Hand-over after the customer visit.

The customer sells pet goods online under its own brand. Its buyers live in flats and no longer want to scoop or carry litter. It wants a self-washing cat toilet: a covered bed of washable granules that removes the waste, washes and dries the granules, and sends everything to the household drain unattended. Volume is 30,000 a year. It should retail at €549, so ex-works cost has to stay under €170.

- Cats up to 11.3 kg, standing on the bed or on the entrance sill. Bed at least 320 mm across. Doorway at least 200 mm wide and 180 mm high, sill no more than 250 mm above the floor.
- The granules exist already: 3 to 5 mm, 3.2 kg a fill. Up to 0.3 kg of waste per lift.
- At most 550 mm wide, 600 mm high, and 700 mm deep over its fittings, loose hoses not counted. At most 15 kg without granules; a courier and then the buyer carry it.
- 230 V earthed socket, 1,150 W at most. Cold water by a G3/4 hose. Drain hose of 16 mm bore, emptying up to 0.8 m above the floor.
- Tap-water outlets at least 20 mm above the highest water level. Household-appliance safety rules apply, and bathrooms are damp. Everything stops when a cat comes near or the machine is opened.
- Clean and dry within 45 minutes. At least 100 washes from one detergent fill.
- Its returns come from clogs and transit damage. An owner must get at a clog without tools. The hood must travel separately and go on without tools.

The maker is an injection moulder with its own assembly line. Its largest press takes a moulding 700 mm long. Assembly is by hand, with nobody to fit or adjust parts.

## Design

**Turning the bed instead of raking it**

The cat is 111 N on the bed or the sill. The waste is only 3 N, so the scoop's forces will come from digging and tipping. The hard part is mains, water and grit in one housing.

A fixed tray needs a rake as wide as the bed, guided on both sides in the wet. A turning bowl brings the whole bed past one scoop that reaches from the wall toward the centre. I take the bowl, 360 mm across at the bed's surface. Its drive teeth make it 430 mm and the rim over them 489 mm. Machinery 200 mm deep beside that would make about 690 mm, so it goes into a tower behind.

A watertight bowl would need a rotating drain seal. Instead its floor has slots of 1.8 mm, which hold back 3 mm granules, and it stands in a basin that is the sump. The basin has no hole below the flood line. All motors and boards sit above the tower's floor at 304 mm, 100 mm over the basin's edge. The tower lifts off with its wiring, so both drives reaching down must engage by themselves: the gear teeth are pointed over 3 mm, and the pump coupling has pointed dogs.

The bowl runs on six acetal pads at radius 135 mm and a centre pivot. Bowl and granules weigh about 4 kg; at a friction of 0.3 that is 39 N × 0.3 × 0.135 m = 1.6 N m. The ring has 170 teeth of module 2.5 and the pinion 17. A 0.75 N m, 50 rpm synchronous gearmotor therefore gives 7.5 N m, about 6 after losses, at 5 rpm. That leaves some 37 N for the scoop at its mean radius of 117 mm. The teeth carry 6.7 N m / 0.2125 m = 32 N at peak. Moulding them onto the bowl saves a separate ring, which the price needs.

**Combing, lifting, tipping**

An arm swinging on a 250 mm radius needs 17.5 N m at its hinge for 70 N at the blade. A screw with 8 mm lead does it with 0.17 N m: 2π × 0.17 / 0.008 = 133 N, about 70 N after friction. So the scoop slides down a track at 53° for 250 mm. At 165 rpm it moves at 22 mm/s and takes 11 s. A worm gearbox holds it without a brake, and the motor's encoder gives depth and stall.

The scoop has 20 gaps of about 6 mm, so granules fall through, and a lip 11 mm above its belly to hold waste. A fixed pin tips it over the hopper near the top of the stroke, which saves a motor and a moving cable. A torsion spring brings it back and presses it into the bed with 0.55 N m. I estimate 105 N of thrust for tipping a full scoop. That exceeds the motor's rating for a second or two, so the driver's limit is 130 N.

A jam loads the arm most. All of the bowl's 6.7 N m at the mean radius of 117 mm is 57 N on the lip, 160 mm below the carriage. The 8 mm rod sees at least 9.1 N m, or 180 MPa. Annealed 304 yields near 205, so hardly any margin is left. At the lip's inner end, 57 mm from the axis, the same torque gives 117 N, and 117 N × 160 mm is already 19 N m or 370 MPa. A jam there can bend the rod: a thicker or harder one, or a torque limiter in the bowl's drive, has to be worked out. The carriage's guide bore is 37 mm long, so its ends press on the guide rod with about 250 N, and with twice that in the worse jam.

**One shaft for waste and water**

Separate grinder, waste pump and sump pump would mean three motors. I put everything on one 8 mm stainless shaft: two grinder vanes, and an impeller with vanes on both sides of a full disc. The upper vanes draw from the hopper, the lower ones empty the basin. Round the impeller, clearances are either 1 mm or over 6 mm, so granules don't wedge. The motor stands above the water and needs no shaft seal. The lower shaft end runs in the wet acetal pump plate; the upper bush sits in a rubber boot, so the dogs can centre it. At 2,800 rpm the vane tips, at radius 27 mm, run at 7.9 m/s, which is v²/2g = 3.2 m of head before losses.

**Water and hot air**

A bought twin valve with a 5 l/min restrictor feeds a jet into the bowl and a flush into the hopper. Twelve litres take 2.4 minutes, and the controller cuts off at three. A peristaltic pump doses detergent. A light guide senses the level.

The power limit leaves 1,000 W for a mica heater beside a 36 W blower. At 63 m³/h the air warms by 1,000 / (0.021 kg/s × 1,005) = 47 K, to 67 °C. A thermistor cuts the heater at 70 °C, with a thermostat and a thermal fuse in series. In 18 minutes the heater can evaporate at most 0.45 kg of water.

**Materials and tools**

At 30,000 a year nearly every made piece is moulded. Most wet pieces are PP, with glass fibre where they must be stiff. Most running pieces are acetal. Covers near the mains are flame-retardant ABS on a glass-filled PBT chassis, and PPS holds the heater. Draft and walls of 2.5 to 3 mm follow from moulding. Windows above the rim's front catches let the tool form them without slides there. Shafts are turned, the scoop rod is bent. Motors, valve, blower, heater and dosing pump are bought.

**Putting it together and getting back in**

Basin goes on pedestal, then pads, the hopper and pump as one unit, bowl, granules and rim. The tower is built separately: track and carriage, drives, dryer, scoop, then the rear cover with boards and valve, and the shells last. Leads and hoses are connected while it is open. No cable crosses a moving joint, and a partition keeps the water valve from the boards. The tower drops on and three latches hold it. The owner snaps on side walls and dome and connects the hoses.

For a clog, the hood, tower, rim and bowl come off and the hopper lifts out with its pump.

**Against the brief**

- Width 498 of 550, depth 632 of 700 over the fittings, height 540 of 600 mm: met. Mass about 12.8 of 15 kg: met.
- Bed 360 mm (least 320), doorway 232 × 210 mm (least 200 × 180), sill 224 mm (most 250): met.
- Cat on the sill: not shown. One rib carrying all 111 N sees under 2 MPa, but the 3 mm skin bends between ribs some 40 mm apart, and its stress must be worked out. Cat in the bowl: it stays down while the cat's centre of mass is within 158 mm of the axis (111 × 41 = 39 × 117 N mm). The bed reaches 180 mm, so a cat leaping off the edge may rock it; pads further out or a hold-down have to be worked out, then tested. The slotted floor's stress under the cat still needs a sum.
- Lifting 0.3 kg: within the thrust, but the tipping estimate is to be tested.
- Power: heater, blower and bowl motor draw 1,000 + 36 + 14 = 1,050 W, which leaves 100 W for electronics and losses, and the pump doesn't run with the heater: met. Water by G3/4, drain by a 16 mm hose: met.
- Drain at 0.8 m, through 3 m of hose: to be tested.
- Air gap: over 55 mm against 20, met.
- Safety rules and damp: both mains motors are earthed; insulation and the rear cover's open air slots are still to be tested against damp and splashes.
- Washes: 358 ml at 2.9 ml each is about 120 against 100, met. Forty-five minutes: to be tested.
- Stopping: partly missed. A ranger looks into the bowl for the cat and a reed switch senses a lifted tower. Lifting off the dome alone doesn't trip that switch, so a magnet under the dome's roof holds a second one closed, 12 mm behind it in the tower. Drives, heater and water halt when either opens. Ranger and switches are to be tested with the safety rules. A cat still outside may go unseen. There is no stop button, only two touch keys. A second ranger must look out through the doorway; its place and tilt, so that it sees past the arch, have to be worked out, and its reach is to be tested.
- Clogs without tools: partly missed. The unit lifts out and rinses by hand, but opening the pump chamber takes three screws, and the impeller, pressed onto its shaft, then still covers the waste. Latches worked by hand must replace the screws and hold against the pump's pressure, and impeller and grinder must slide off the shaft by hand; the latches' force and room and the hubs' fit have to be worked out. Whether bare hands can free the rim's six catches is to be tested.
- Hood: separate and snapped on, met. Transit: to be drop-tested, above all the 1.6 kg pump motor on its plastic floor.
- Largest moulding: the rim, 597 of 700 mm, met. Assembly by hand: nothing is drawn to be adjusted, but the press fits' tolerances have to be worked out.
- Cost: not costed; every piece must be priced against the €170 before release. The moulded gear, the single pump motor, the cam tipping and the missing seals serve it.

One weakness that price doesn't excuse: there is no second water valve in series with the first. Two transistors in series guard against an electrical fault, not against a valve held open by dirt. Stuck open, it can flood the flat, so a second, normally closed valve must go ahead of it; its price and room have to be worked out.

**Unwatched doorway, screwed pump, single valve, weak rod, rocking bowl**

The model that follows doesn't yet have the second ranger, the pump's hand latches, the impeller and grinder that slide off, the second valve, a cure for the scoop rod, or the bowl's wider pads or hold-down. All six hold up its release: two guard paws and floors, the two on the pump answer the clogs that come back as returns, one keeps a jam from bending the arm, and the last keeps the bowl from rocking under the cat.

design.py (build123d, millimetres) builds the pieces and their assembly, and ends with product, the parts list, where each made piece names the folder of its shop programs. Its other words: bodies: what moves as one, the first standing still; joins: how the copies of a body hold; joints: a tree, each at 0 in the pose drawn; after: joints that move first; holds_by: the pair that keeps a setting, or hand, or load; lifts_off: kept on by its weight, or free to be pulled out; stops: copies that meet at the end of a range; couples: gears, screws, belts and cables; followers: pushed along until they touch; springs: their two ends; cables: drawn only; order: each copy with the way it comes from, and how far; show: about six seconds of the product at work; comes_out: pulls right out; pushed: stays until it is moved on; limbs: a latch, tab or flap that bends as part of its piece; carries: the load of its use; yearly: how many are made in a year; spec: the ratings, loads, sizes and flows of such a product; drives: what moves each axis; tools: tool points with their payload; unit: two parts of one bought reducer or screw. Part 1 of 4:

FILE: design.py
"""Self-washing cat toilet with side walls and dome: base, turning bowl, scoop arm, waste pump, dryer and dosing."""

import math
from functools import cache

from build123d import *


WALL, SKIN = 3, 2.5  # base, bowl and hood; the tower's covers and small mouldings
GAP = 0.3  # between mouldings that don't bear on each other
INSIDE_R, ROOT_R = 1.2, 0.6  # inside corners between walls, and the roots of ribs and bosses
SHUT_LEAN = 3  # of edges along which the mould's halves shut on each other
GATE_RELIEF = 1  # the depth of a pocket that clears a gate's vestige

# Base
FOOT_H, FOOT_D = 9, 20
PEDESTAL_R, PEDESTAL_REAR, PEDESTAL_Z, WAIST_Z = 198, 350, 1.5, 65
TRAY_R, TRAY_TOP = 186, FOOT_H + WALL
BASIN_FLANK = [(154, 20), (185.5, WAIST_Z), (236, 168)]  # radius, height
BASIN_TOP, BASIN_FLANGE_R = 204, 240.4
TUB_HALF, TUB_REAR, TUB_DRAFT = 182, 333, 4  # the basin's rear extension at its floor
SUMP_Z, SUMP_R, FLOOR_FALL = 22.5, 48, 2  # the floor falls to the pump from all sides
BASE_SCREWS = [(106, 106), (-106, 106), (106, -106), (-106, -106), (150, 295), (-150, 295)]
HOPPER_POSTS, POST_TOP, POST_PEG = [(-10, 303), (110, 303)], 183, 7.8
FEET = [(135, -72), (-135, -72), (155, 262), (-155, 262)]
RIM_R, RIM_LOW, RIM_TOP, STEP_HALF, STEP_Z = 244.5, 168, 218, 92, BASIN_TOP + WALL
OPENING_R, LIP_Z = 192, 188
HOSE_GAP = [(240, RIM_LOW), (282, 177), (296, 197)]  # the skirt rises at the back to let the drain hose out
CLIP_ANGLES, CLIP_W, CLIP_CATCH = (-15, -52, -128, -165), 14, 1.8
TONGUE_X, TONGUE_W, TONGUE_TOP, LUG_W, LUG_H = (-168, 168), 24, 235, 14, 5.5  # the rim's two rear catches
RIB_ANGLES = (18, 0, -33, -147, 180, 162)
DECK_FLOOR, NOTCH_FLOOR, NOTCH_X = 228, 207, 64
MOUTH = (-14, 160, 225, 274)
PEGS = [(-200, 176), (-200, 270)]
DECK_POSTS = PEGS + [(-200, 320), (200, 320)]

# Side walls and dome
SKIRT_R, SKIRT_LOW, LEDGE_Z, SIDE_R, SIDE_W, SIDE_TOP, SKIRT_END = 249, 186, 222, 226, 14, 286, 104
SILL = [(52, 224), (73, 231), (96, 254), (116, 272), (138, 282), (170, SIDE_TOP)]  # x, z of the dip under the doorway
SILL_R, SIDE_RISE = 4, (-5, 70)  # between these the side wall's top rises to the deck
DOME = [(0, 505), (42, 500.5), (81, 487), (118, 466), (158, 432), (192, 388), (215, 335), (SIDE_R, SIDE_TOP), (229, 255)]  # radius, height
DOOR = [(0, 434), (21, 431), (41, 421), (62, 400), (83, 368), (100, 328), (116, 272), (119, 255)]  # half width, height
BLEND_R, DOME_LIFT = 40, 260
DOME_LUGS = [(-128, 444), (-72, 477), (-10, 492), (55, 484), (128, 462)]  # y, z
DOME_MAGNET = (-150, 146, 466)  # x, y and foot of the magnet that tells the dome switch that the dome is on

# Tower
DECK_Z, TOP_Z, TOWER_HALF, LEAN = 300, 509, 216, 2.1
FRONT_Y, CREST_Y, SEAM_Y, REAR_Y, TOP_R, EDGE_R = 150, 278, 290, 352, 355, 24
RECESS_X0, RECESS_X1, RECESS_Y, RECESS_Z = -22, 133, 277, 460
FLOOR_Z, SHELF_X = 304, 141  # underside of the chassis, and where it goes on right of the track
LENS_X, LENS_Y, LENS_W, LENS_L, LENS_T = 70, 235, 98, 64, 3.4
LENS_GATE = (LENS_W / 2 - 5, 0, -LENS_T)
CARTRIDGE_X0, CARTRIDGE_SEAM, CARTRIDGE_X1, CARTRIDGE_TOP = 142, 161, 190, 540
CARTRIDGE_Y0, CARTRIDGE_Y1, CARTRIDGE_Y2 = 212, 285, 308
BREATHER_Z, BREATHER_HOLE, OUTLET_HOLE = 528, 4, 12
TAG_X, TAG_W, TAG_T = 173, 20, 0.2  # the cartridge's usage tag, which faces the reader through the well's wall
WELL_FLOOR, CARTRIDGE_LOW, CARTRIDGE_SLOPE, SPIKE_Y = 410.5, 412, ((241, 412), (285, 470)), 226
SHELL_SCREWS = {"left": [(-11, 250, 484), (-190, 224, 478)], "right": [(14, 172, 474), (92, 172, 474)]}  # x, y, height of the joint
REAR_SCREWS = [(-170, SEAM_Y, 314), (182, SEAM_Y, 314), (40, RECESS_Y + 0.2, 467)]
LATCH_X, FRONT_LATCH_X, LATCH_W, LATCH_TIP, LATCH_JAW = (-125, 125), -180, 15, 328, (DECK_Z - WALL, FLOOR_Z)
LATCH_AT = [*(Pos(x) for x in LATCH_X), Pos(FRONT_LATCH_X, FRONT_Y + REAR_Y - 0.1) * Rot(0, 0, 180)]
DECK_SLOT, COVER_SLOT = (LATCH_JAW[0] - 3.6, LATCH_JAW[0]), (LATCH_JAW[1], LATCH_JAW[1] + 3)
SENSOR_X, SENSOR_Z, SENSOR_PITCH, SENSOR_TILT, PANE_T, PANE_GAP = -62, 405, 32, 45, 1.4, 2  # it looks down into the bowl
PANEL_X0, PANEL_TOP = -135, 440  # the raised panel over the dryer's outlet

# How side walls and dome are held
SILL_RIBS, TAB_W, TAB_T, TAB_BARB = (-88.5, -78, -69), 14, 2.4, 0.8
SIDE_INNER, SIDE_FLAT = 209.4, 200.4  # the side wall's inner face where it stands on the rim
WALL_TABS = [(Rot(0, 0, -84) * Pos(SIDE_INNER), STEP_Z), *[(Rot(0, 0, a) * Pos(SIDE_INNER), RIM_TOP) for a in (-45, -5)], (Pos(SIDE_FLAT, 120), RIM_TOP)]  # place, top of the rim
DOME_PEGS = [*[Rot(0, 0, a) * Pos(SIDE_R - WALL, 0, SIDE_TOP) for a in (-43, -14)], Pos(TOWER_HALF - WALL, 112, DECK_Z)]
PEG_W, PEG_T, PEG_L = 6.5, 2.2, 12
CATCH_X, CATCH_Y, CATCH_ROOT = 207, (88, 102), 312  # the dome's snap tongues

# Bowl and its drive
BOWL_FLOOR, BOWL_TOP = 47, 198
BOWL_FLANK = [(155, BOWL_FLOOR), (183, 107), (202, BOWL_TOP)]
MODULE, RING_TEETH, PINION_TEETH, GEAR_W, BACKLASH, TOOTH_POINT = 2.5, 170, 17, 12, 0.5, 3
PINION_ANGLE = 60 * 360 / RING_TEETH
CENTRES = MODULE * (RING_TEETH + PINION_TEETH) / 2
PINION_X, PINION_Y = CENTRES * math.cos(math.radians(PINION_ANGLE)), CENTRES * math.sin(math.radians(PINION_ANGLE))
PAD_R, PAD_TOP, PIVOT_D, PIVOT_END = 135, 44, 24, 36
PAD_SEAT, PIVOT_SEAT, BUSH_SEAT, BARB = (14, 3), (29, 5.5), (12, 8), 0.24  # seats: diameter, length
PADS = [(PAD_R * math.cos(math.radians(a)), PAD_R * math.sin(math.radians(a))) for a in range(30, 360, 60)]
SLOT_W, SLOT_RINGS = 1.8, [(32, 62, 18), (70, 98, 36), (104, 128, 48)]  # from, to, count: they keep granules of 3 mm
BED_TOP = 107
SHAFT_D, SHAFT_CHAMFER, FLAT = 8, 0.5, 3.2  # the flat's distance from the axis
COLUMN_END = 206
BOWL_MOTOR_Z, BOWL_MOTOR_PITCH = 317, 49
BOWL_MOTOR_SCREWS = [(PINION_X + i * BOWL_MOTOR_PITCH / 2, PINION_Y + j * BOWL_MOTOR_PITCH / 2) for i in (-1, 1) for j in (-1, 1)]
PINION_Z, PINION_HUB, PINION_WEB, DRIVE_SHAFT_L, DRIVE_FLATS = 185, 15, (5.8, 8.2), 112, (19, 14)
CLIP_GROOVE = (3.25, 4, 6)  # from, to, diameter: for an E-clip DIN 6799 6
GROOVE_W = CLIP_GROOVE[1] - CLIP_GROOVE[0]
COLLAR_GROOVE = COLUMN_END + 10.3 - PINION_Z + CLIP_GROOVE[1]  # up the drive shaft: this clip hangs it on its bush
SPRUE_D, BASIN_SPRUE = 4.4, (0, 60)

# Waste pump
PUMP_X, PUMP_Y = -70, 252
PLATE_Z, CHAMBER_Z, CEILING_Z, CHAMBER_R, EYE_R, EAR_Z, PUMP_FOOT_D = 28.5, 31, 47, 34, 20, 37, 7.4
RISER_X, RISER_Y, RISER_TOP, RISER_BORE, RISER_DRAFT = -128, 296, 172, 18, 0.65
PUMP_SCREWS = [(-70, 207), (-27, 276), (-116, 244)]
DRAIN_Z, ELBOW_END, ELBOW_D, HOSE_Y = 183, 324, 20.6, 366
DRAIN_WALL = TUB_REAR + (DRAIN_Z - 18) * math.tan(math.radians(TUB_DRAFT))  # the basin's outer face at the drain
HOPPER = (-102, 166, 220, 284)
HOPPER_TOP, HOPPER_KNEE, THROAT_TOP, THROAT_HALF, THROAT_R = 201, 186, 68, 26, 20
COVER = (-116, -30, 219, 298)
COVER_SCREWS = [(-110.5, 252), (-42, 292.5), (-92, 292.5)]
BEARING_Z, STUB_TOP, STUB_D, STUB_DRAFT = 236, 218, 34, 7
COUPLING_Z, COUPLING_HUB, DOG_ROOM, DOG_TURN = 267, 14, 15, 10
PUMP_SHAFT_Z, PUMP_SHAFT_L, PUMP_TIP, PUMP_FLATS = 27.5, 236, (6, 6.5), (38.5, COUPLING_HUB + CLIP_GROOVE[1])  # tip: diameter, length
IMPELLER_R, IMPELLER_H, IMPELLER_DISC, GRINDER_R, GRINDER_H = 27.5, 12, 4, 19, 20  # granules of 3 to 5 pass outside the tips, and stay out of the gaps of 1 over and under the vanes
MOTOR_PAD_D, MOTOR_PAD_T, MOTOR_BOSS = 66, 2.5, (7.5, 1.7)  # boss: diameter, height; the foam is squeezed to that height
PUMP_MOTOR_Z = FLOOR_Z + WALL + MOTOR_BOSS[1]
PUMP_MOTOR_SCREWS = [(PUMP_X + i * 18, PUMP_Y + j * 18) for i in (-1, 1) for j in (-1, 1)]
MOTOR_HOLES = [(PUMP_X, PUMP_Y, 20)] + [(x, y, 4.5) for x, y in PUMP_MOTOR_SCREWS]
PAD_HOLES = MOTOR_HOLES[:1] + [(x, y, MOTOR_BOSS[0] + 0.3) for x, y in PUMP_MOTOR_SCREWS]
PROBE_X, PROBE_Y, FLOOD_Z, PROBE_W, PROBE_TOP, PROBE_BOARD_Z = -150, 262, 115, 12, 311, 315
SEAT_X, SEAT_Y, SEAT_LIP = -153, 232, DECK_Z - 1  # the magnet that tells the seat switch that the tower stands on the rim
SEAT_OFFSET = 10  # from the magnet to the reed's middle: the pole stands under one end of the reed

# Scoop arm. The track's z runs up the slope and its y back and down; the carriage parks at z = 0.
TRACK_Y, TRACK_Z, TRACK_SLOPE, STROKE = 299, 446, 53, 250
TRACK_AT = Location((0, TRACK_Y, TRACK_Z), (TRACK_SLOPE - 90, 0, 0))
ROD_X, ROD_OFFSET, SCREW_X, GUIDE_X, LEAD = 110, 14, 156, 180, 8
CARRIAGE_END, CARRIAGE_PLATE, LINK_W, NUT_PITCH, CROSS_PIN_Z = 17, -8.5, 13, 16, 4
CARRIAGE_RIBS = [(114, 9), (124, 19), (134, 9), (144, 19), (143.4, 6.6), (159, 19), (165, 7), (165, -11), (165, 2), (177, 1)]  # a zigzag against twist
TRACK_HEAD, TRACK_FOOT, TRACK_EDGES = 20, -STROKE - CARRIAGE_END - 0.1, (-16, 25)
BUSH_FACE = TRACK_FOOT + 0.3 - BUSH_SEAT[1]
GUIDE_Z, GUIDE_L = BUSH_FACE - CLIP_GROOVE[1], TRACK_HEAD + WALL - BUSH_FACE + 2 * CLIP_GROOVE[1]
MAGNET_X, GUIDE_SEAT, GUIDE_BORE, ROD_BORE, CROSS_HOLE, HUB_BORE = 141, 8.1, 8.1, 8.05, 3, 8.3
JOURNAL_D, JOURNAL_FLAT, JOURNAL_GROOVE = 5, 2, 4  # the lead screw's ends, under its root of 5.5; the groove takes an E-clip DIN 6799 4
SLOT_HALF, RAIL_H, RAIL_T = LINK_W / 2 + 0.5, 10, 2.4
FORK_ENDS, FORK_LEAD = (18, 41), (1.5, 8)  # up from the hinge; across and along: the lead-in by which a laden scoop's fork finds the rails
MAGNET_D, MAGNET_L = 6, 6
ARM_MOTOR_EARS, ARM_EAR_Z, ARM_MOTOR_H, ARM_CAN_Z, ARM_CAN_END = (-21, 21), TRACK_HEAD + WALL + 8, 22, 14, -68
TRACK_SCREWS, TRACK_FLANGE_Z, TRACK_STAY = [(122, 212), (122, 262)], 471, (148, 278, 320)
AXLE_END, HUB_X, HUB_R, HOLDER_X, ARBOR_PIN_X = -9, (50.5, 93.3), 6.8, 95, -5
ROD_L, ROD_BEND, HOLDER_SCREW = 150, 12, 30  # the scoop's hinge lies ROD_L down from the carriage
ROD_HOLES = [(HOLDER_SCREW, 3.1), (ROD_L + CROSS_PIN_Z, CROSS_HOLE)]  # height, diameter
TIP, TAIL_ANGLE, TAIL_L, HEEL_L, TAIL_T, FINGER_X = 82, 45, 40, 24, 4.5, (73, 81)
CAM_D, CAM_L, CAM_OFFSET, CAM_SEAT = 6, 70, 24.5, 5.93
CAM_Y, CAM_BOSS = ROD_OFFSET + CAM_OFFSET, (RECESS_X1 - 12, RECESS_X1 + WALL + 10)
CAM_Z = -ROD_L + (CAM_D / 2 + TAIL_T / 2 + CAM_OFFSET * math.cos(math.radians(TAIL_ANGLE + TIP))) / math.sin(math.radians(TAIL_ANGLE + TIP))
# The blade is drawn as it works, from its hinge: the lip stands 11 over the belly, and the wing follows the bowl's flank up out of the bed.
DISH = [(-137, -38), (-127, -47), (-114, -55), (-98, -58), (-78, -52), (-50, -30), (-24, -5.5), (-4, 14.5), (8, 27)]  # y, z
LIP, BELLY, BLADE_REAR, CHEEK, CHEEK_END = DISH[1], DISH[3], DISH[-2], 15, 45
WING_TOP = [(-124.3, 0), (-90, -4.5), (-55, -2), (-28, 6)]  # y, z
WING = {-65: [(82, -36), (110, -72), (130, -104), (139, -140)], 30: [(87, -14), (142, -55), (171, -98), (183, -140)]}  # z: x, y
BLADE_X0, BARS, BAR_PITCH, BAR_GAP, BAR_TOP = -15, 20, 8.6, 6.2, -10
GAP_X, GAP_FRONT, GAP_LOW = [BLADE_X0 + 4.5 + k * BAR_PITCH for k in range(BARS)], LIP[0] + 6, BELLY[1] - WALL - 1
WING_GAPS, BAR_LAND = GAP_X[14:], 1.2  # the edges of the wing's bars end in a land
SPRING_WIRE, SPRING_D, SPRING_PITCH, SPRING_COILS, SPRING_LEG, SPRING_PRELOAD = 2.2, 15.5, 2.5, 17.05, 16, 120  # the preload at work, in degrees
SPRING_X, ARBOR_FACE, ARBOR_WAIST = (4.5, 4.5 + SPRING_PITCH * SPRING_COILS), 3, 12
ARBOR_PEG = 6  # it keeps the spring's leg wherever the coil slides on the arbor
BAY_X, BAY_REAR = 174, (205.5, 406, 364)  # the wing's bay: its rear wall, and the heights between which that slants back
CAM_PAD, READER_NOTCH = [(196, 268), (239, 284), (262, 302), (196, 302)], (189, 487)  # y, z
TOE_Y, TOE_W = 168, 14  # the track's toe stands in a socket in the rim
SCOOP_TURN = 90 - TRACK_SLOPE  # the blade's frame in the track's, at work
REED_Y, REED_SCREWS, REED_X, REED_ASIDE = 36, (-20, -6), RECESS_X1 + WALL + 7, 6.8  # the reed lies so far beside its screws

# Dryer, water and boards
DRYER_X, DRYER_Y, DUCT_W, DUCT_L, DUCT_TOP = -60, 188, 58, 34, 380
BLOWER_X, BLOWER_Z, BLOWER_R = -78, 434, 45
BLOWER_SCREWS, VENT_SCREWS, THERMISTOR = [(-78, 161), (-42, 215)], [(-101, 172), (-60, 212)], (-44, 161)
VENT_HALF, VENT_FRONT, VENT_REAR, VENT_LOW, VENT_LINTEL, VENT_PITCH, VENT_SLOT = 35, 148, 204.5, 243, 292, 10.8, 8
AIRWAY, HEATER_SIZE, SEAT_H = (48, 24), (54, 31.6), 8
HEATER_Z = FLOOR_Z + WALL + SEAT_H
NOZZLE_X, SPOUT_X, NOZZLE_Y, BARB_TOP, BARB_D = 146, 180, 264, 320, 8.2
JET_Z, JET_D, JET_TURN, SPOUT_L = 270, 7, -46, 20  # 5 l/min leave at 2.2 m/s and land in the bowl
NOZZLE_SCREW, DRIP = [(SPOUT_X + r * math.sin(math.radians(JET_TURN)), NOZZLE_Y - r * math.cos(math.radians(JET_TURN))) for r in (12, 24)]
DOSING_X, DOSING_Y, DOSING_Z, DOSING_PITCH = 116, 324, 370, 44
FILL_HOSE, FILL_BEND, FILL_GRIP = (7.4, 12), 28, 10  # bore, outside
INLET_L, INLET_THREAD, G34_D = 23, 11, 26.44  # pipe thread G3/4, as on washing-machine hoses
VALVE_X, VALVE_Z, VALVE_SCREWS, CORD_X, CORD_Z = (NOZZLE_X + SPOUT_X) / 2, 350, [(-17, -17), (17, -17)], -65, 340
PARTITION_X, PARTITION_JOG, LEAD_NOTCHES = 98, (62, 450), (338, 474)  # between the wet side and the boards
PUMP_EARTH, BOWL_EARTH = (0, 19, 96), (0, 15, 61)  # the motors' earthing screws
CORD_D, PLUG_AT = 7, (-226, 330, 18.5)
BOSS_Y, BOARD_T = REAR_Y - SKIN - 8, 1.6
POWER_AT, POWER_SIZE = (25, 382), (130, 120)
CONTROL_AT, CONTROL_SIZE = (-122, 438), (116, 72)
TOUCH_SIZE, SENSOR_SIZE, BOARD_HOLE, BOARD_EDGE = (80, 46), (40, 16), 3.2, 5
SENSOR_HOLES, BOARD_CORNER = [(-SENSOR_PITCH / 2, 0), (SENSOR_PITCH / 2, 0)], 3
KEYS, INDICATOR, TOUCH_PLUG, SENSOR_PLUG, RANGE_PLUG = [(-16, 0), (16, 0)], (33, -17), (-22, -15), (0, -4.6), (0, 0)  # as the boards' parts see them
POWER_PLUGS = {"mains": (-46.2, -50.5), "heater": (-19.7, -50.5), "pump": (-0.8, -50.5), "bowl": (29.5, -50.5), "link": (48, 44)}
CONTROL_PLUGS = {"fill": (46, -21), "dosing": (46, -12.5), "home": (46, -4), "arm": (46, 4.5), "reader": (46, 13), "touch": (46, 21.5),
                 "link": (22, -30), "flush": (3, -30), "blower": (-14, -30), "level": (-34, -30), "air": (-50, -22), "seat": (-50, -15), "cat": (-48, -8), "dome": (-28, 30)}


# ---------------------------------------------------------------- features that many pieces share


def slope(degrees):
    return math.tan(math.radians(degrees))


def tapered(levels):
    """A body through rounded rectangles (z, x0, x1, y0, y1, corner radius)."""
    with BuildPart() as body:
        for z, x0, x1, y0, y1, r in levels:
            with BuildSketch(Plane.XY.offset(z)), Locations(((x0 + x1) / 2, (y0 + y1) / 2)):
                RectangleRounded(x1 - x0, y1 - y0, r) if r > 0 else Rectangle(x1 - x0, y1 - y0)
        loft(ruled=True)
    return body.part


def block(x0, x1, y0, y1, z0, z1, r=0, draft=0):
    """A block with these sizes at z0, whose sides lean in toward z1."""
    s = abs(z1 - z0) * slope(draft)
    return tapered([(z0, x0, x1, y0, y1, r), (z1, x0 + s, x1 - s, y0 + s, y1 - s, r and r - s)])


def pin(x, y, z0, z1, d, draft=0):
    """A round pin of diameter d at z0 that narrows toward z1."""
    plane, length = Plane((x, y, z0), x_dir=(1, 0, 0), z_dir=(0, 0, z1 - z0)), abs(z1 - z0)
    return Solid.make_cone(d / 2, d / 2 - length * slope(draft), length, plane) if draft else Solid.make_cylinder(d / 2, length, plane)


def pin_x(y, z, x0, x1, d, draft=0):
    return pin(y, z, x0, x1, d, draft).moved(Location(Plane.YZ))


def pin_y(x, z, y0, y1, d, draft=0):
    return pin(x, z, -y0, -y1, d, draft).moved(Location(Plane.XZ))


def pilot(x, y, z0, z1, screw=3.5):
    """The cored hole for a thread-forming screw, from its mouth at z0."""
    return pin(x, y, z0, z1, 0.8 * screw + abs(z1 - z0) * slope(0.5) / 2, 0.5)


def d_bore(z0, z1, d=SHAFT_D - 0.06, flat=FLAT - 0.03):
    """A bore, or a shaft, with a flat toward +x."""
    return pin(0, 0, z0, z1, d) - block(flat, d, -d, d, z0 - 1, z1 + 1)


def clip_groove(z, d=CLIP_GROOVE[2]):
    """The ring that is cut from a shaft for an E-clip, from z up."""
    return pin(0, 0, z, z + GROOVE_W, 2 * SHAFT_D) - pin(0, 0, z - 1, z + 2, d)


def d_seat(z0, z1, land):
    """A bore with a flat that grips over the land in its middle and opens toward both ends."""
    middle, ends = (z0 + z1) / 2, []
    for way, end in ((-1, z0 - 1), (1, z1 + 1)):
        start = middle + way * land / 2
        ends.append(pin(0, 0, start, end, SHAFT_D - 0.06, -1) - block(FLAT - 0.03, 9, -9, 9, start, end, 0, 1))
    return d_bore(middle - land / 2, middle + land / 2).fuse(*ends)


def seat(x, y, z0, z1, d, land=3):
    """A bore that grips over its land at z0 and opens toward z1 as a lead-in."""
    end = z0 + math.copysign(land, z1 - z0)
    return pin(x, y, z0, end, d) + pin(x, y, end, z1, d, -3)


def bar(a, b, width, z0, z1, draft=0):
    """A round-ended bar from a to b in plan, which narrows toward z1."""
    with BuildPart() as body:
        for z, w in ((z0, width), (z1, width - 2 * abs(z1 - z0) * slope(draft))):
            with BuildSketch(Plane.XY.offset(z)):
                SlotCenterPoint(((a[0] + b[0]) / 2, (a[1] + b[1]) / 2), b, w)
        loft(ruled=True)
    return body.part


def board_holes(size, at=(0, 0)):
    return [(at[0] + i * (size[0] / 2 - BOARD_EDGE), at[1] + j * (size[1] / 2 - BOARD_EDGE)) for i in (-1, 1) for j in (-1, 1)]


def turned(profile):
    """A body of revolution about z through (radius, height) points."""
    with BuildPart() as body:
        with BuildSketch(Plane.XZ):
            Polygon(*profile, align=None)
        revolve(axis=Axis.Z)
    return body.part


def barbed_stem(d, length, top):
    """The profile of a stem that snaps into a seat, from under its flange to its tip."""
    return [(d / 2, top), (d / 2, top - length), (d / 2 + BARB, top - length - 0.1), (d / 2 + BARB, top - length - 0.4), (d / 2 - 0.3, top - length - 1.5)]


def prism(plane, outline, start, end, draft=0):
    """An outline on a plane, drawn along its normal; it narrows toward the end."""
    with BuildPart() as body:
        with BuildSketch(plane.offset(start)):
            Polygon(*outline, align=None)
        extrude(amount=abs(end - start), dir=plane.z_dir * math.copysign(1, end - start), taper=draft)
    return body.part


def corner(sketch, x, y):
    return sketch.vertices().sort_by_distance((x, y, 0))[0]


def level_edges(shape, at, axis=Axis.Z):
    """The edges that lie in one plane across the axis."""
    return shape.edges().filter_by(lambda e: all(abs((e @ u).dot(axis.direction) - at) < 1e-3 for u in (0, 0.3, 1)))


def coved(room, at, r=INSIDE_R, axis=Axis.Z):
    """A room whose corners at one level are rounded."""
    return room.solid().fillet(r, level_edges(room, at, axis))


def rooted(rib, at, r=ROOT_R, axis=Axis.Z):
    """A rib, boss or wall with a fillet round its root, where it leaves the face at that level."""
    way = axis.direction * math.copysign(1, rib.center().dot(axis.direction) - at)
    face = Plane(axis.direction * at, z_dir=-way)
    plate = Solid.make_box(2000, 2000, 50, Plane(face.from_local_coords((-1000, -1000, 0)), face.x_dir, face.z_dir))
    both = plate.fuse(rib).solid()
    return both.fillet(r, [e for e in level_edges(both, at, axis) if e.length < 1999]).cut(plate).solid()


def inset(points, t):
    """Points of a rising flank, moved inward by t square to the arc through them."""
    arc = Edge.make_three_point_arc(*points)
    return [tuple(p + (arc.arc_center - p).normalized() * t)[:2] for p in map(Vector, points)]


def half_width(z):
    return TOWER_HALF - (z - DECK_Z) * slope(LEAN)


def front_y(z):
    return FRONT_Y + (z - DECK_Z) * slope(1)


def top_z(y):
    return TOP_Z - TOP_R + math.sqrt(TOP_R**2 - (CREST_Y - y) ** 2)


def floor_z(x, y):
    """The underside of the basin's floor."""
    return SUMP_Z + max(math.hypot(x - PUMP_X, y - PUMP_Y) - SUMP_R, 0) * slope(FLOOR_FALL)


def flanks(y0, y1, z0, z1, t=0, r=0):
    """The room between the tower's two leaning sides, less t."""
    return tapered([(z, t - half_width(z), half_width(z) - t, y0, y1 - (z - DECK_Z) * slope(1) * bool(r), r) for z in (z0, z1)])


# ---------------------------------------------------------------- base


def d_shape(z0, z1, r0, r1):
    """Round in front and square behind."""
    with BuildPart() as body:
        for z, r in ((z0, r0), (z1, r1)):
            rear = PEDESTAL_REAR - PEDESTAL_R + r
            with BuildSketch(Plane.XY.offset(z)) as plan:
                with BuildLine():
                    ThreePointArc((-r, 0), (0, -r), (r, 0))
                    Polyline((r, 0), (r, rear), (-r, rear), (-r, 0))
                make_face()
                fillet(plan.vertices().group_by(Axis.Y)[-1], max(r - 172, 6))
        loft(ruled=True)
    return body.part


def pedestal_body(t=0):
    with BuildPart() as body:
        add(d_shape(PEDESTAL_Z - t, WAIST_Z - t, PEDESTAL_R - t, PEDESTAL_R - 1.5 - t))
        fillet(body.edges().group_by(Axis.Z)[-1], 4 - t)
        add(d_shape(TRAY_TOP - t, WAIST_Z + 1, TRAY_R - 4 + t, TRAY_R + t), mode=Mode.SUBTRACT)
    return body.part


def make_pedestal():
    """A skirt round a tray, to which the basin is screwed."""
    with BuildPart() as pedestal:
        add(pedestal_body())
        add(pedestal_body(WALL), mode=Mode.SUBTRACT)
        add([pin(x, y, 0, 20, 4.6) for x, y in BASE_SCREWS] + [pin(x, y, 0, 20, 8) for x, y in FEET], mode=Mode.SUBTRACT)
        add(pin(*BASIN_SPRUE, TRAY_TOP - GATE_RELIEF, TRAY_TOP + 1, SPRUE_D + 3, -30), mode=Mode.SUBTRACT)  # clears the basin's sprue
    return pedestal.part


def basin_body(t=0):
    flank, top = inset(BASIN_FLANK, t), BASIN_TOP + t
    with BuildPart() as body:
        with BuildSketch(Plane.XZ):
            with BuildLine():
                ThreePointArc(*flank)
                Polyline(flank[2], (flank[2][0] + 1, top), (0, top), (0, flank[0][1]), flank[0])
            make_face()
        revolve(axis=Axis.Z)
        add(block(t - TUB_HALF, TUB_HALF - t, 10, TUB_REAR - t, 18, top, 10 - t, -TUB_DRAFT))
        with Locations((PUMP_X, PUMP_Y, t)):
            add(turned([(0, 0), (520, 0), (520, SUMP_Z + (520 - SUMP_R) * slope(FLOOR_FALL)), (SUMP_R, SUMP_Z), (0, SUMP_Z)]), mode=Mode.SUBTRACT)
        add([pin(x, y, 17, POST_TOP + t, 26 + 2 * t, 2) for x, y in HOPPER_POSTS], mode=Mode.SUBTRACT)  # hollow posts for the hopper
    return body.part


def drain_notch():
    """The non-return valve's waist drops into the wall, and its outer collar passes the flange."""
    sides = [(RISER_X - 10.5, DRAIN_Z), (RISER_X + 10.5, DRAIN_Z), (RISER_X + 11.5, 210), (RISER_X - 11.5, 210)]
    flange_gap = block(RISER_X - 14, RISER_X + 14, DRAIN_WALL + 1.5, 360, BASIN_TOP - WALL - 1, 210)
    return pin_y(RISER_X, DRAIN_Z, 320, 360, 21) + prism(Plane.XZ, sides, -360, -320) + flange_gap


def make_basin():
    """The sump that the bowl drains into; no hole lies under the flood line."""
    with BuildPart() as basin:
        add(basin_body())
        flange_half = half_width(BASIN_TOP) - WALL - 0.6
        add([pin(0, 0, BASIN_TOP - WALL, BASIN_TOP, 2 * BASIN_FLANGE_R), block(-flange_half, flange_half, 0, REAR_Y - 2, BASIN_TOP - WALL, BASIN_TOP, EDGE_R)])
        add([pin(x, y, floor_z(x, y) + 1, TRAY_TOP, 9, 1) for x, y in BASE_SCREWS])
        under, lug = BASIN_TOP - WALL, [(REAR_Y - 4, 0), (REAR_Y + 1.5, 0), (REAR_Y + 1.5, 1.5), (REAR_Y - 2, LUG_H - 0.3), (REAR_Y - 4, LUG_H - 0.3)]
        add([prism(Plane.YZ, [(y, under + z) for y, z in lug], x - LUG_W / 2, x + LUG_W / 2) for x in TONGUE_X])  # for the rim's rear catches
        add(basin_body(WALL), mode=Mode.SUBTRACT)
        add([pilot(x, y, TRAY_TOP, floor_z(x, y) + 0.5, 4.2) for x, y in BASE_SCREWS], mode=Mode.SUBTRACT)
        add(pin(*BASIN_SPRUE, floor_z(*BASIN_SPRUE) + 1, TRAY_TOP, SPRUE_D, 0.5))  # the stub of the sprue
        # seats for the pivot bush and the pads, sockets for the pump's feet and pegs for the hopper
        for x, y, (bore, length) in [(0, 0, PIVOT_SEAT)] + [(x, y, PAD_SEAT) for x, y in PADS]:
            add(pin(x, y, floor_z(x, y) + 1.5, PAD_TOP - 2, bore + 5, 1))
            ledge = PAD_TOP - 2 - length
            add([pin(x, y, PAD_TOP, ledge, bore), pin(x, y, ledge, floor_z(x, y) + WALL, bore + 2 * BARB + 0.01, 1)], mode=Mode.SUBTRACT)
        for x, y in PUMP_SCREWS:
            add(pin(x, y, SUMP_Z + 1.5, PLATE_Z - 0.3, PUMP_FOOT_D + 5, 1))
            add(pin(x, y, SUMP_Z + WALL, PLATE_Z, PUMP_FOOT_D + 0.1, -10), mode=Mode.SUBTRACT)
        for x, y in HOPPER_POSTS:
            add(pin(x, y, POST_TOP + 1.5, HOPPER_TOP + 6, POST_PEG, 1))
            add(pilot(x, y, HOPPER_TOP + 6, POST_TOP + WALL), mode=Mode.SUBTRACT)
        add(drain_notch(), mode=Mode.SUBTRACT)
    return basin.part


def pocket(x0, x1, y0, y1, floor, t, r=8):
    """A drafted hollow in the rim's deck, grown by t."""
    return block(x0 - t, x1 + t, y0 - t, y1 + t, floor - t, DECK_Z + 5, r + t, -1.5)


def rim_body(t=0):
    low = RIM_LOW - t
    with BuildPart() as body:
        with BuildSketch(Plane.XZ) as ring:
            Polygon((0, low), (RIM_R - t, low), (RIM_R - 0.9 - t, RIM_TOP - t), (0, RIM_TOP - t), align=None)
            fillet(corner(ring, RIM_R, RIM_TOP), 4 - t)
        revolve(axis=Axis.Z)
        add(flanks(0, REAR_Y - t, low, DECK_Z - t, t, EDGE_R - t) - prism(Plane.YZ, [(-1, RIM_TOP - t), (FRONT_Y - 1.5 + t, RIM_TOP - t), (FRONT_Y + t, DECK_Z + 1), (-1, DECK_Z + 1)], -250, 250))
        # the bowl's opening, with a lip that hangs inside the bowl's edge
        add(turned([(0, 160), (OPENING_R - 2.8 + t, 160), (OPENING_R + 3 + t, RIM_TOP + 2), (OPENING_R + 7 + t, DECK_Z + 5), (0, DECK_Z + 5)]), mode=Mode.SUBTRACT)
        step = STEP_Z - t
        add(prism(Plane.XZ, [(-STEP_HALF - t / 3, step), (STEP_HALF + t / 3, step), (STEP_HALF + 20 + t / 3, step + 14), (-STEP_HALF - 20 - t / 3, step + 14)], 100, 260), mode=Mode.SUBTRACT)
        # hollows for the scoop, its rod and track, and the dryer's outlet; the hopper's mouth
        add([pocket(RECESS_X0 + 2, 120, 100, 280, DECK_FLOOR, t), pocket(-106, 10, 100, 219, DECK_FLOOR, t), pocket(NOTCH_X, 195, 134, 280, NOTCH_FLOOR, t)], mode=Mode.SUBTRACT)
        add(block(MOUTH[0] - t, MOUTH[1] + t, MOUTH[2] - t, MOUTH[3] + t, 190, DECK_FLOOR + 2, 20 + t, -1.5), mode=Mode.SUBTRACT)
    return body.part


def clip_windows(z0=BASIN_TOP - WALL):
    """The windows over the rim's catches, which also take the side walls' tabs."""
    rise, inner, outer, half = RIM_TOP + 2 - z0, BASIN_FLANGE_R - 3.8, BASIN_FLANGE_R + 0.4, CLIP_W / 2 - 0.7
    lean = rise * slope(SHUT_LEAN)
    window = tapered([(z0, inner, outer, -half, half, 0), (z0 + rise, inner - lean, outer + rise * slope(0.7), -half - lean, half + lean, 0)])
    return [window.rotate(Axis.Z, a) for a in CLIP_ANGLES]


def latch_windows(z0, z1, y1=REAR_Y + 1):
    """The slots through which the latches' legs go in: two behind, and the last in front."""
    return [at * block(-LATCH_W / 2 - GAP, LATCH_W / 2 + GAP, REAR_Y - WALL - 1, y1, z0, z1) for at in LATCH_AT]


def tongue_cuts(y1=REAR_Y + 4):
    """The window and the two slits of each rear catch."""
    cuts = []
    for x in TONGUE_X:
        cuts.append(block(x - LUG_W / 2 - 1, x + LUG_W / 2 + 1, REAR_Y - WALL - 1, y1, BASIN_TOP - WALL - 0.05, BASIN_TOP - WALL + LUG_H))
        cuts += [block(edge - 1, edge + 1, REAR_Y - WALL - 1, y1, HOSE_GAP[-1][1] - 1, TONGUE_TOP) for edge in (x - TONGUE_W / 2 - 1, x + TONGUE_W / 2 + 1)]
    return cuts


def toe_socket(t, z0, z1, draft):
    return block(RECESS_X1 - t, RECESS_X1 + WALL + t, TOE_Y - TOE_W / 2 - t, TOE_Y + TOE_W / 2 + t, z0, z1, 0, draft)


def rim_slots():
    """For the side walls' barbed tabs and the light guide, and the magnet's seat behind its lip."""
    tabs = [at * block(-0.1, TAB_T + 1.4, -TAB_W / 2 - GAP, TAB_W / 2 + GAP, top - WALL - 0.5, top + 0.5) for at, top in WALL_TABS]
    probe = block(PROBE_X - PROBE_W / 2 - 0.15, PROBE_X + PROBE_W / 2 + 0.15, PROBE_Y - WALL / 2 - 0.15, PROBE_Y + WALL / 2 + 0.15, DECK_Z - 20, DECK_Z + 1, 0, -0.6)
    magnet = pin(SEAT_X, SEAT_Y, SEAT_LIP + 0.05, SEAT_LIP - MAGNET_L, MAGNET_D + 0.12, 0.5) + pin(SEAT_X, SEAT_Y, SEAT_LIP, DECK_Z + 1, MAGNET_D + 0.12 - 2 * BARB, -20)
    return [*tabs, *mirror(tabs, Plane.YZ, mode=Mode.PRIVATE).solids(), probe, magnet]


def rim_reliefs(reach=370):
    """Cut from the rim's underside: under the lip, over the hopper's mouth, and the gap for the drain hose."""
    low = RIM_LOW - 18
    hose_gap = prism(Plane.YZ, [*HOSE_GAP, (reach, HOSE_GAP[-1][1]), (reach, low), (HOSE_GAP[0][0], low)], -reach, reach)
    return [pin(0, 0, low, LIP_Z, 2 * OPENING_R + 20), block(-40, 180, 210, 290, low, HOPPER_TOP - 4), hose_gap]


def make_rim():
    """Covers the bowl's edge and gear, and rises behind it to the deck that carries the tower."""
    with BuildPart() as rim:
        add(rim_body())
        add(rim_body(WALL), mode=Mode.SUBTRACT)
        add(rim_reliefs(), mode=Mode.SUBTRACT)
        add([block(230, RIM_R - 2, -1.1, 1.1, RIM_TOP - 2, BASIN_TOP, 0, 1).rotate(Axis.Z, a) for a in RIB_ANGLES])
        catch, under = BASIN_FLANGE_R - CLIP_CATCH, BASIN_TOP - WALL
        add([prism(Plane.XZ, [(catch, under), (catch, under - 1), (BASIN_FLANGE_R + 0.9, under - 11), (BASIN_FLANGE_R + 1.8, under - 11), (BASIN_FLANGE_R + 1.8, under)], 1 - CLIP_W / 2, CLIP_W / 2 - 1).rotate(Axis.Z, a) for a in CLIP_ANGLES])
        add(clip_windows(), mode=Mode.SUBTRACT)
        # hollow posts carry the deck down to the basin's flange
        add([pin(x, y, DECK_Z - 1, BASIN_TOP, 18, 1) for x, y in DECK_POSTS])
        add([pin(x, y, DECK_Z + 1, BASIN_TOP + SKIN, 13, 1) for x, y in DECK_POSTS], mode=Mode.SUBTRACT)
        add([pin(x, y, DECK_Z - 5, DECK_Z + 1, d) for x, y, d in ((PINION_X, PINION_Y, 51), (PUMP_X, PUMP_Y, 44))], mode=Mode.SUBTRACT)
        add([block(PROBE_X - 8.8, PROBE_X + 8.8, PROBE_Y - 4.3, PROBE_Y + 4.3, DECK_Z - 1, DECK_Z - 20, 2, 0.6), pin(SEAT_X, SEAT_Y, DECK_Z - 1, SEAT_LIP - MAGNET_L - 2, MAGNET_D + 4.5, 1)])
        add(toe_socket(2.6, NOTCH_FLOOR - 1, NOTCH_FLOOR + 9, 1))
        add([toe_socket(0.15, NOTCH_FLOOR, NOTCH_FLOOR + 10, -0.6), toe_socket(0.15, NOTCH_FLOOR + 6, NOTCH_FLOOR + 10, -22)], mode=Mode.SUBTRACT)
        add(latch_windows(*DECK_SLOT) + tongue_cuts() + rim_slots(), mode=Mode.SUBTRACT)
        add([at * block(-LATCH_W / 2 - GAP, LATCH_W / 2 + GAP, LATCH_TIP - 1, LATCH_TIP + 6, DECK_Z - 5, DECK_Z + 1) for at in LATCH_AT], mode=Mode.SUBTRACT)
        add(block(-8, 8, SEAM_Y - 2, SEAM_Y + 5, DECK_Z - GATE_RELIEF, DECK_Z + 1, 1.5, -10), mode=Mode.SUBTRACT)  # clears the rear cover's gate
    return rim.part


# ---------------------------------------------------------------- side walls and dome


def above_side_wall(t=0):
    """All that lies over the side walls' top edge, lowered by t."""
    with BuildPart() as body:
        with BuildSketch(Plane.YZ):
            with BuildLine():
                rise = Spline((SIDE_RISE[0], SIDE_TOP - t), (SIDE_RISE[1], DECK_Z - t), tangents=[(1, 0), (1, 0)])
                Polyline(rise @ 1, (300, DECK_Z - t), (300, 560), (-300, 560), (-300, SIDE_TOP - t), rise @ 0)
            make_face()
        extrude(amount=300, both=True)
        sill = Edge.make_spline(list(map(Vector, SILL)), [Vector(1, 0), Vector(1, 0)])
        with BuildSketch(Plane.XZ.offset(100)):
            with BuildLine():
                dip = Spline([sill @ u - (sill % u).rotate(Axis.Z, 90) * t for u in (k / 10 for k in range(11))], tangents=[(1, 0), (1, 0)])
                Polyline(dip @ 1, ((dip @ 1).X, 320), (-20, 320), (-20, (dip @ 0).Y), dip @ 0)
            make_face()
        extrude(amount=180)
    return body.part


def side_plan(t, low):
    """The side wall's upright face, round in front and flat toward the tower, moved inward by t."""
    with BuildPart() as body:
        add(turned([(0, low), (SIDE_R - t + (SIDE_TOP - low) * slope(4), low), (SIDE_R - t - 24 * slope(4), SIDE_TOP + 24), (0, SIDE_TOP + 24)]).rotate(Axis.Z, 180))
        add(flanks(0, 200, low, SIDE_TOP + 24, t))
        fillet([e for e in body.edges() if e.geom_type not in (GeomType.LINE, GeomType.CIRCLE) and e.center().X > 0], BLEND_R + t)
    return body.part


def side_wall_body(t=0):
    with BuildPart() as body:
        with BuildSketch(Plane.XZ) as skirt:
            Polygon((0, SKIRT_LOW - t), (SKIRT_R - t, SKIRT_LOW - t), (SKIRT_R - 0.7 - t, LEDGE_Z - t), (0, LEDGE_Z - t), align=None)
            fillet(corner(skirt, SKIRT_R, LEDGE_Z), 5.5 - t / 2)
        revolve(axis=Axis.Z)
        add(block(-260, 260, SKIRT_END + t, 260, 150, 250), mode=Mode.SUBTRACT)
        add(side_plan(t, RIM_TOP - t))
        add(above_side_wall(t), mode=Mode.SUBTRACT)
        inner = SIDE_R - SIDE_W + t
        flat = TOWER_HALF - SIDE_W + t
        add([turned([(0, 170), (inner - 4, 170), (inner, 305), (0, 305)]).rotate(Axis.Z, 180), tapered([(170, -50, flat - 2.5, 0, 200, 0), (305, -50, flat, 0, 200, 0)])], mode=Mode.SUBTRACT)
        add(block(-260, -5, -260, 260, 150, 350), mode=Mode.SUBTRACT)
    return body.part


def sill_round(way):
    """What rounds the sill's outer (1) or inner (-1) edge; it runs out where the dome comes down."""
    sill = Edge.make_spline(list(map(Vector, SILL)), [Vector(1, 0), Vector(1, 0)])
    stations = [(x, SILL[0][1]) for x in range(-20, SILL[0][0] - 4, 8)] + [tuple(sill @ (k / 12))[:2] for k in range(10)]
    with BuildPart() as cutter:
        for k, (x, z) in enumerate(stations):
            r = SIDE_R + (SIDE_TOP - z) * slope(4) if way > 0 else SIDE_INNER + (z - RIM_TOP) * slope(1.7)
            out, high = (0, 0.5, 1.5)[max(k + 3 - len(stations), 0)], min(SILL_R, z - LEDGE_Z - 0.4) if way > 0 else SILL_R
            with BuildSketch(Plane((x, -math.sqrt(r**2 - x**2) - way * out, z + out), x_dir=(0, -way, 0), z_dir=(-way, 0, 0))):
                with BuildLine():
                    arc = ThreePointArc((-SILL_R, 0.3), (-0.3 * SILL_R, -0.27 * high), (0.5, -high))
                    Polyline(arc @ 1, (2, -high), (2, 2), (-SILL_R, 2), arc @ 0)
                make_face()
        loft()
    return cutter.part


def barbed_tab(top):
    """Goes on from the side wall's inner face and hooks under the rim's top; a thumb on that face lets it go."""
    under = top - WALL - 0.05
    outline = [(0.1, RIM_TOP + 1), (0, under), (-0.1 - TAB_BARB, under - 0.2), (-0.1 - TAB_BARB, under - 0.8), (0.6, under - 4), (TAB_T - 0.3, under - 4), (TAB_T + 0.1, RIM_TOP + 1)]
    return prism(Plane.XZ, outline, -TAB_W / 2, TAB_W / 2) & block(-5, 5, -TAB_W / 2, TAB_W / 2, RIM_TOP + 1, under - 5, 0, SHUT_LEAN)


@cache
def make_side_wall_right():
    """A double wall that snaps onto the rim; its skirt lies over the rim's."""
    with BuildPart() as wall:
        add(side_wall_body())
        add(side_wall_body(WALL), mode=Mode.SUBTRACT)
        add([pin(0, 0, 150, RIM_TOP, 2 * SIDE_R + 20), sill_round(1), sill_round(-1)], mode=Mode.SUBTRACT)
        add(prism(Plane.YZ, [(-260, 150), (front_y(150) - 2 * GAP, 150), (front_y(350) - 2 * GAP, 350), (-260, 350)], 2 * GAP, 260), mode=Mode.INTERSECT)
        # ribs that stand the sill on the rim's step, tabs into the rim, and closed slots for the dome
        inside = side_wall_body(WALL / 2)
        add([block(SIDE_INNER + 2, RIM_R - 1.5, -1.4, 1.4, 240, STEP_Z, 0, 0.6).rotate(Axis.Z, a) & inside for a in SILL_RIBS])
        add([at * barbed_tab(top) for at, top in WALL_TABS])
        add([block(BASIN_FLANGE_R - 3.2, BASIN_FLANGE_R - 0.8, GAP - CLIP_W / 2, CLIP_W / 2 - GAP, LEDGE_Z - 1, RIM_TOP - 7, 0, 1).rotate(Axis.Z, a) for a in CLIP_ANGLES[:2]])
        add([at * block(-PEG_W - 0.4, -0.1, -PEG_T / 2 - GAP, PEG_T / 2 + GAP, -WALL - 1, 1) for at in DOME_PEGS], mode=Mode.SUBTRACT)
        add(block(CATCH_X - 0.1, CATCH_X + TAB_T + 1.6, CATCH_Y[0] - 0.5, CATCH_Y[1] + 0.5, DECK_Z - WALL - 1, DECK_Z + 1), mode=Mode.SUBTRACT)
    return wall.part


def make_side_wall_left():
    return mirror(make_side_wall_right(), Plane.YZ)


def tower_body(t=0):
    """The arched top between the leaning sides, shared by the tower and the dome's shoulders."""
    with BuildPart() as body:
        with BuildSketch(Plane.YZ), Locations((CREST_Y, TOP_Z - TOP_R)):
            Circle(TOP_R - t)
        extrude(amount=300, both=True)
        add(flanks(-200, SEAM_Y + 10, 262, 550, t), mode=Mode.INTERSECT)
        fillet([e for e in body.edges() if e.center().Z > 400 and abs(e.center().X) > 190], EDGE_R - t)
    return body.part


@cache
def dome_body(t=0):
    line = Edge.make_spline(list(map(Vector, DOME)), [Vector(1, 0), Vector(0.05, -1).normalized()])
    with BuildPart() as ball:
        with BuildSketch(Plane.XZ):
            with BuildLine():
                arch = Spline([line @ u - (line % u).rotate(Axis.Z, 90) * t for u in (k / 10 for k in range(11))], tangents=[(1, 0), (0.05, -1)])
                Polyline(arch @ 1, (0, (arch @ 1).Y), arch @ 0)
            make_face()
        revolve(axis=Axis.Z)
    with BuildPart() as body:
        add([ball.part.rotate(Axis.Z, 180), tower_body(t)])
        add(block(-8, 260, -260, FRONT_Y + 12, 266, 550), mode=Mode.INTERSECT)
        crown = body.faces().filter_by(GeomType.REVOLUTION).edges()
        fillet([e for e in crown if e.center().X > 0 and e.center().Z > 270 and e.center().Y > -60 and e.length > 20], BLEND_R + t)
    return body.part


def dome_rivet_holes(x0, x1):
    return [pin_x(y, z, x0, x1, 4.2) for y, z in DOME_LUGS]


def dome_catch():
    """A tongue on a bracket. Its barb clicks under the side wall's top, and a pull of about 25 N lifts it out."""
    (y0, y1), under, back = CATCH_Y, DECK_Z - WALL - 0.05, CATCH_X + TAB_T - 0.2
    barb = [(CATCH_X - 0.1, under), (CATCH_X - 1.1, under - 1), (CATCH_X + 0.8, under - 6), (back - 0.3, under - 6)]
    bracket = [(back, CATCH_ROOT), (TOWER_HALF - 2, CATCH_ROOT), (TOWER_HALF - 2, CATCH_ROOT + 2.8), (CATCH_X, CATCH_ROOT + 2.6)]
    return prism(Plane.XZ, barb + bracket, -y1, -y0) & block(y0, y1, under - 7, CATCH_ROOT + 4, TOWER_HALF - 2, CATCH_X - 3, 0, 0.7).moved(Location(Plane.YZ))


def dome_pegs():
    """Ribs that go on down into the side wall's slots; they keep the dome from sliding and its arch from spreading."""
    outline = [(1.2, 0.5), (-0.5, 44), (-PEG_W - 0.7, 36), (-PEG_W - 0.2, -4), (1.5 - PEG_W, -PEG_L), (-1.8, -PEG_L), (-0.3, -4), (-0.25, 0.5)]
    rib = prism(Plane.XZ, outline, -3, 3) & block(-20, 20, -PEG_T / 2 - 0.4, PEG_T / 2 + 0.4, 44, -PEG_L, 0, 0.55)
    return [at * rib & dome_body(WALL / 2) for at in DOME_PEGS]


def dome_boss():
    """A boss under the roof, with a seat over a lip; the left half's takes the dome switch's magnet, and the right half's stays empty."""
    x, y, z = DOME_MAGNET
    hollow = [pin(-x, y, z - 0.05, z + MAGNET_L, MAGNET_D + 0.12, 0.5), pin(-x, y, z, z - 2, MAGNET_D + 0.12 - 2 * BARB, -20), pin(-x, y, z + MAGNET_L - 1, z + 13, 5.2, 0.5)]
    return pin(-x, y, z + 20, z - 1, MAGNET_D + 4, 1).cut(*hollow).solid() & tower_body(WALL / 2)


@cache
def make_dome_right():
    with BuildPart() as dome:
        add(dome_body())
        add(dome_body(WALL), mode=Mode.SUBTRACT)
        # lugs along the seam, by which the halves are riveted together
        add([tapered([(z - 7, -1, 2.6, y - 8, y + 8, 0), (z + 30, -1, 3.3, y - 12, y + 12, 0)]) & dome_body(WALL / 2) for y, z in DOME_LUGS])
        add(dome_rivet_holes(-2, 5), mode=Mode.SUBTRACT)
        add(above_side_wall(), mode=Mode.INTERSECT)
        with BuildSketch(Plane.XZ.offset(100)):
            with BuildLine():
                arch = Spline(DOOR, tangents=[(1, 0), (0.17, -1)])
                Polyline(arch @ 1, (-20, DOOR[-1][1]), (-20, DOOR[0][1]), arch @ 0)
            make_face()
        extrude(amount=150, mode=Mode.SUBTRACT)
        add(prism(Plane.YZ, [(-260, 250), (front_y(250) - 2 * GAP, 250), (front_y(550) - 2 * GAP, 550), (-260, 550)], GAP, 260), mode=Mode.INTERSECT)
        add([*dome_pegs(), dome_catch(), dome_boss()])
    return dome.part


def make_dome_left():
    return mirror(make_dome_right(), Plane.YZ)

# ---------------------------------------------------------------- tower covers

LENS_AT = Location((LENS_X, LENS_Y, top_z(LENS_Y)), (math.degrees(math.asin((CREST_Y - LENS_Y) / TOP_R)), 0, 0))
FRONT_AT = Location((SENSOR_X, front_y(SENSOR_Z) - 1, SENSOR_Z), (89, 0, 0))  # on the raised panel
SENSOR_AT = FRONT_AT * Pos(0, -8, 9.5) * Rot(SENSOR_TILT, 0, 0)  # on the pane's outer face
DOME_SWITCH_Z = DOME_MAGNET[2] + MAGNET_L / 2
DOME_SWITCH_AT = Location((DOME_MAGNET[0], front_y(DOME_SWITCH_Z) + SKIN, DOME_SWITCH_Z), (-91, 0, 0)) * Pos(REED_ASIDE, -sum(REED_SCREWS) / 2)  # upright on the front wall's inner face


def lens_blank(t=0):
    blank = block(-LENS_W / 2 - t + 0.4, LENS_W / 2 + t - 0.4, -LENS_L / 2 - t + 0.4, LENS_L / 2 + t - 0.4, -LENS_T - t, 2, 4 + t, -10)
    return coved(blank, -LENS_T - t, ROOT_R)


def lens_opening():
    """The opening in the lens's seat, with a pocket that clears the lens's gate."""
    x, y, z = LENS_GATE
    return (block(-42, 42, -25, 25, -10, 0, 3, -10) + pin(x, y, z - GATE_RELIEF, 0, 5, -10)).moved(LENS_AT)


def well(t=0):
    """The cartridge's well, grown by t."""
    (y0, z0), (y1, z1) = CARTRIDGE_SLOPE
    body = block(CARTRIDGE_X0 - 0.4 - t, CARTRIDGE_X1 + 0.4 + t, CARTRIDGE_Y0 - 0.4 - t, CARTRIDGE_Y1 + 0.4 + t, WELL_FLOOR - t, TOP_Z + 5, 2 + t, -0.6)
    body -= prism(Plane.YZ, [(y0 + 0.5 + t / 2, WELL_FLOOR - t), (y0 + 0.5 + t / 2, z0 - 9), (y1 + 20, z0 - 9), (y1 + 20, z1 + 20 * (z1 - z0) / (y1 - y0) - 0.7 - 1.65 * t)], 100, 220)
    floors = [f for f in body.faces() if f.normal_at().Z < -0.5]
    return body.solid().fillet(INSIDE_R + t, {e for f in floors for e in f.edges()})


def shell_body(t=0, cove=0):
    """The two shells' outside, less t; cove rounds the corners of the room within."""
    with BuildPart() as body:
        add(tower_body(t))
        add(prism(Plane.YZ, [(front_y(290) + t, 290), (320, 290), (320, 550), (front_y(550) + t, 550)], -260, 260), mode=Mode.INTERSECT)
        if cove:
            fillet([e for e in body.faces().sort_by(Axis.Y)[0].edges() if e.center().Z > DECK_Z], cove)
        add(well(t), mode=Mode.SUBTRACT)
        mouth = [e for e in body.edges() if CARTRIDGE_X0 - 6 < e.center().X < CARTRIDGE_X1 + 6 and CARTRIDGE_Y0 - 6 < e.center().Y < CARTRIDGE_Y1 + 6 and e.bounding_box().min.Z > 490]
        if cove or not t:
            fillet(mouth, ROOT_R if cove else 2.5)
        add(lens_blank(t + 0.1).moved(LENS_AT), mode=Mode.SUBTRACT)
        if cove:
            roof = body.faces().filter_by(GeomType.CYLINDER).sort_by(SortBy.AREA)[-1]
            fillet(roof.inner_wires().sort_by_distance(LENS_AT.position)[0].edges(), ROOT_R)
    return body.part


def tower_shell(side):
    with BuildPart() as shell:
        add(shell_body())
        add(shell_body(SKIN, INSIDE_R), mode=Mode.SUBTRACT)
        x0, x1 = (GAP, 260) if side == "right" else (-260, -GAP)
        add(block(x0, x1, 100, SEAM_Y - GAP, DECK_Z + GAP, 550), mode=Mode.INTERSECT)
        add(block(RECESS_X0, BAY_X + 2, 120, 170, 295, RECESS_Z, 0, 1), mode=Mode.SUBTRACT)
        for x, y, z in SHELL_SCREWS[side]:
            add(pin(x, y, top_z(y) - 1.4, z, 7.4, 0.7))
            add(pilot(x, y, z, top_z(y) - SKIN - 0.3), mode=Mode.SUBTRACT)
    return shell.part


def sensor_opening(reach):
    return block(-21.5, 21.5, -13, 13, -5, reach, 6, -2).moved(FRONT_AT)


def front_latch_way(z0, z1, y1, draft):
    return block(FRONT_LATCH_X - LATCH_W / 2 - 0.5, FRONT_LATCH_X + LATCH_W / 2 + 0.5, FRONT_Y - 5, y1, z0, z1, 0, draft)


def make_shell_left():
    with BuildPart() as shell:
        add(tower_shell("left"))
        panel = block(PANEL_X0, RECESS_X0 - WALL, FRONT_Y - 10, FRONT_Y + 10, DECK_Z + GAP, PANEL_TOP, 0, 1)
        add(panel & prism(Plane.YZ, [(front_y(z) + t, z) for z, t in ((290, -1), (290, 1), (550, 1), (550, -1))], -260, 0))
        add([sensor_opening(2), front_latch_way(DECK_Z, COVER_SLOT[1], FRONT_Y + 4, 1)], mode=Mode.SUBTRACT)
    return shell.part


def make_shell_right():
    """Carries the touch lens and the cartridge's well, with the hollow spike that opens the cartridge."""
    with BuildPart() as shell:
        add(tower_shell("right"))
        add(lens_opening(), mode=Mode.SUBTRACT)
        with Locations((CARTRIDGE_SEAM, SPIKE_Y, WELL_FLOOR)):
            add(turned([(0, -12), (2.1, -12), (2.5, -2), (2.5, 1), (2.4, 8), (1.8, 11), (0, 11)]))
            add(pin(0, 0, -13, 12, 2.5, 0.6), mode=Mode.SUBTRACT)
    return shell.part


def rear_cover_body(t=0):
    with BuildPart() as body:
        for y in (SEAM_Y + GAP - t, REAR_Y - t):
            s = t + (y - SEAM_Y) * slope(1)
            low, high = DECK_Z + GAP + s, top_z(SEAM_Y) - s
            with BuildSketch(Plane.XZ.offset(-y)):
                Polygon((s - half_width(low), low), (half_width(low) - s, low), (half_width(high) - s, high), (s - half_width(high), high), align=None)
        loft(ruled=True)
        fillet([e for e in body.edges() if e.center().Z > DECK_Z + 20 and e.center().Y > SEAM_Y + 10], EDGE_R - t)
        if t == SKIN:
            fillet([e for e in body.faces().sort_by(Axis.Z)[0].edges() if e.center().Y > SEAM_Y], INSIDE_R)
    return body.part


def rear_bosses():
    """x, z and screw of the bosses for the two boards and the valve."""
    boards = [(x, z, 2.9) for x, z in board_holes(POWER_SIZE, POWER_AT) + board_holes(CONTROL_SIZE, CONTROL_AT)]
    return boards + [(VALVE_X + x, VALVE_Z + z, 2.9) for x, z in VALVE_SCREWS]


def rear_wells(t=0):
    return [pin_y(x, z, REAR_Y + 1 - t, y + SKIN - t, 9.6 + 2 * t, 0.6) for x, y, z in REAR_SCREWS]


def partition():
    """Parts the wet side from the boards, and steps aside round the arm's motor."""
    jog_x, jog_z = PARTITION_JOG
    corners = [(PARTITION_X, DECK_Z + 1), (PARTITION_X, jog_z), (jog_x, jog_z), (jog_x, TOP_Z)]
    with BuildPart() as wall:
        add([bar(a, b, 2.6, SKIN - REAR_Y - 1, -RECESS_Y + 2, 0.5).moved(Location(Plane.XZ)) for a, b in zip(corners, corners[1:])])
        fillet([e for e in wall.edges() if e.is_interior], INSIDE_R)
    return wall.part


def partition_reach():
    """The room in which the partition goes on forward to the recess's rear wall."""
    low, high, front = FLOOR_Z + WALL + GAP, TOP_Z - WALL, lambda z: RECESS_Y + WALL + GAP - (min(z, RECESS_Z + WALL) - DECK_Z) * slope(1)
    return prism(Plane.YZ, [(SEAM_Y + 1, low), (SEAM_Y + 1, high), (front(high), high - GAP), (front(RECESS_Z), RECESS_Z), (front(low), low + GAP)], 0, 200)
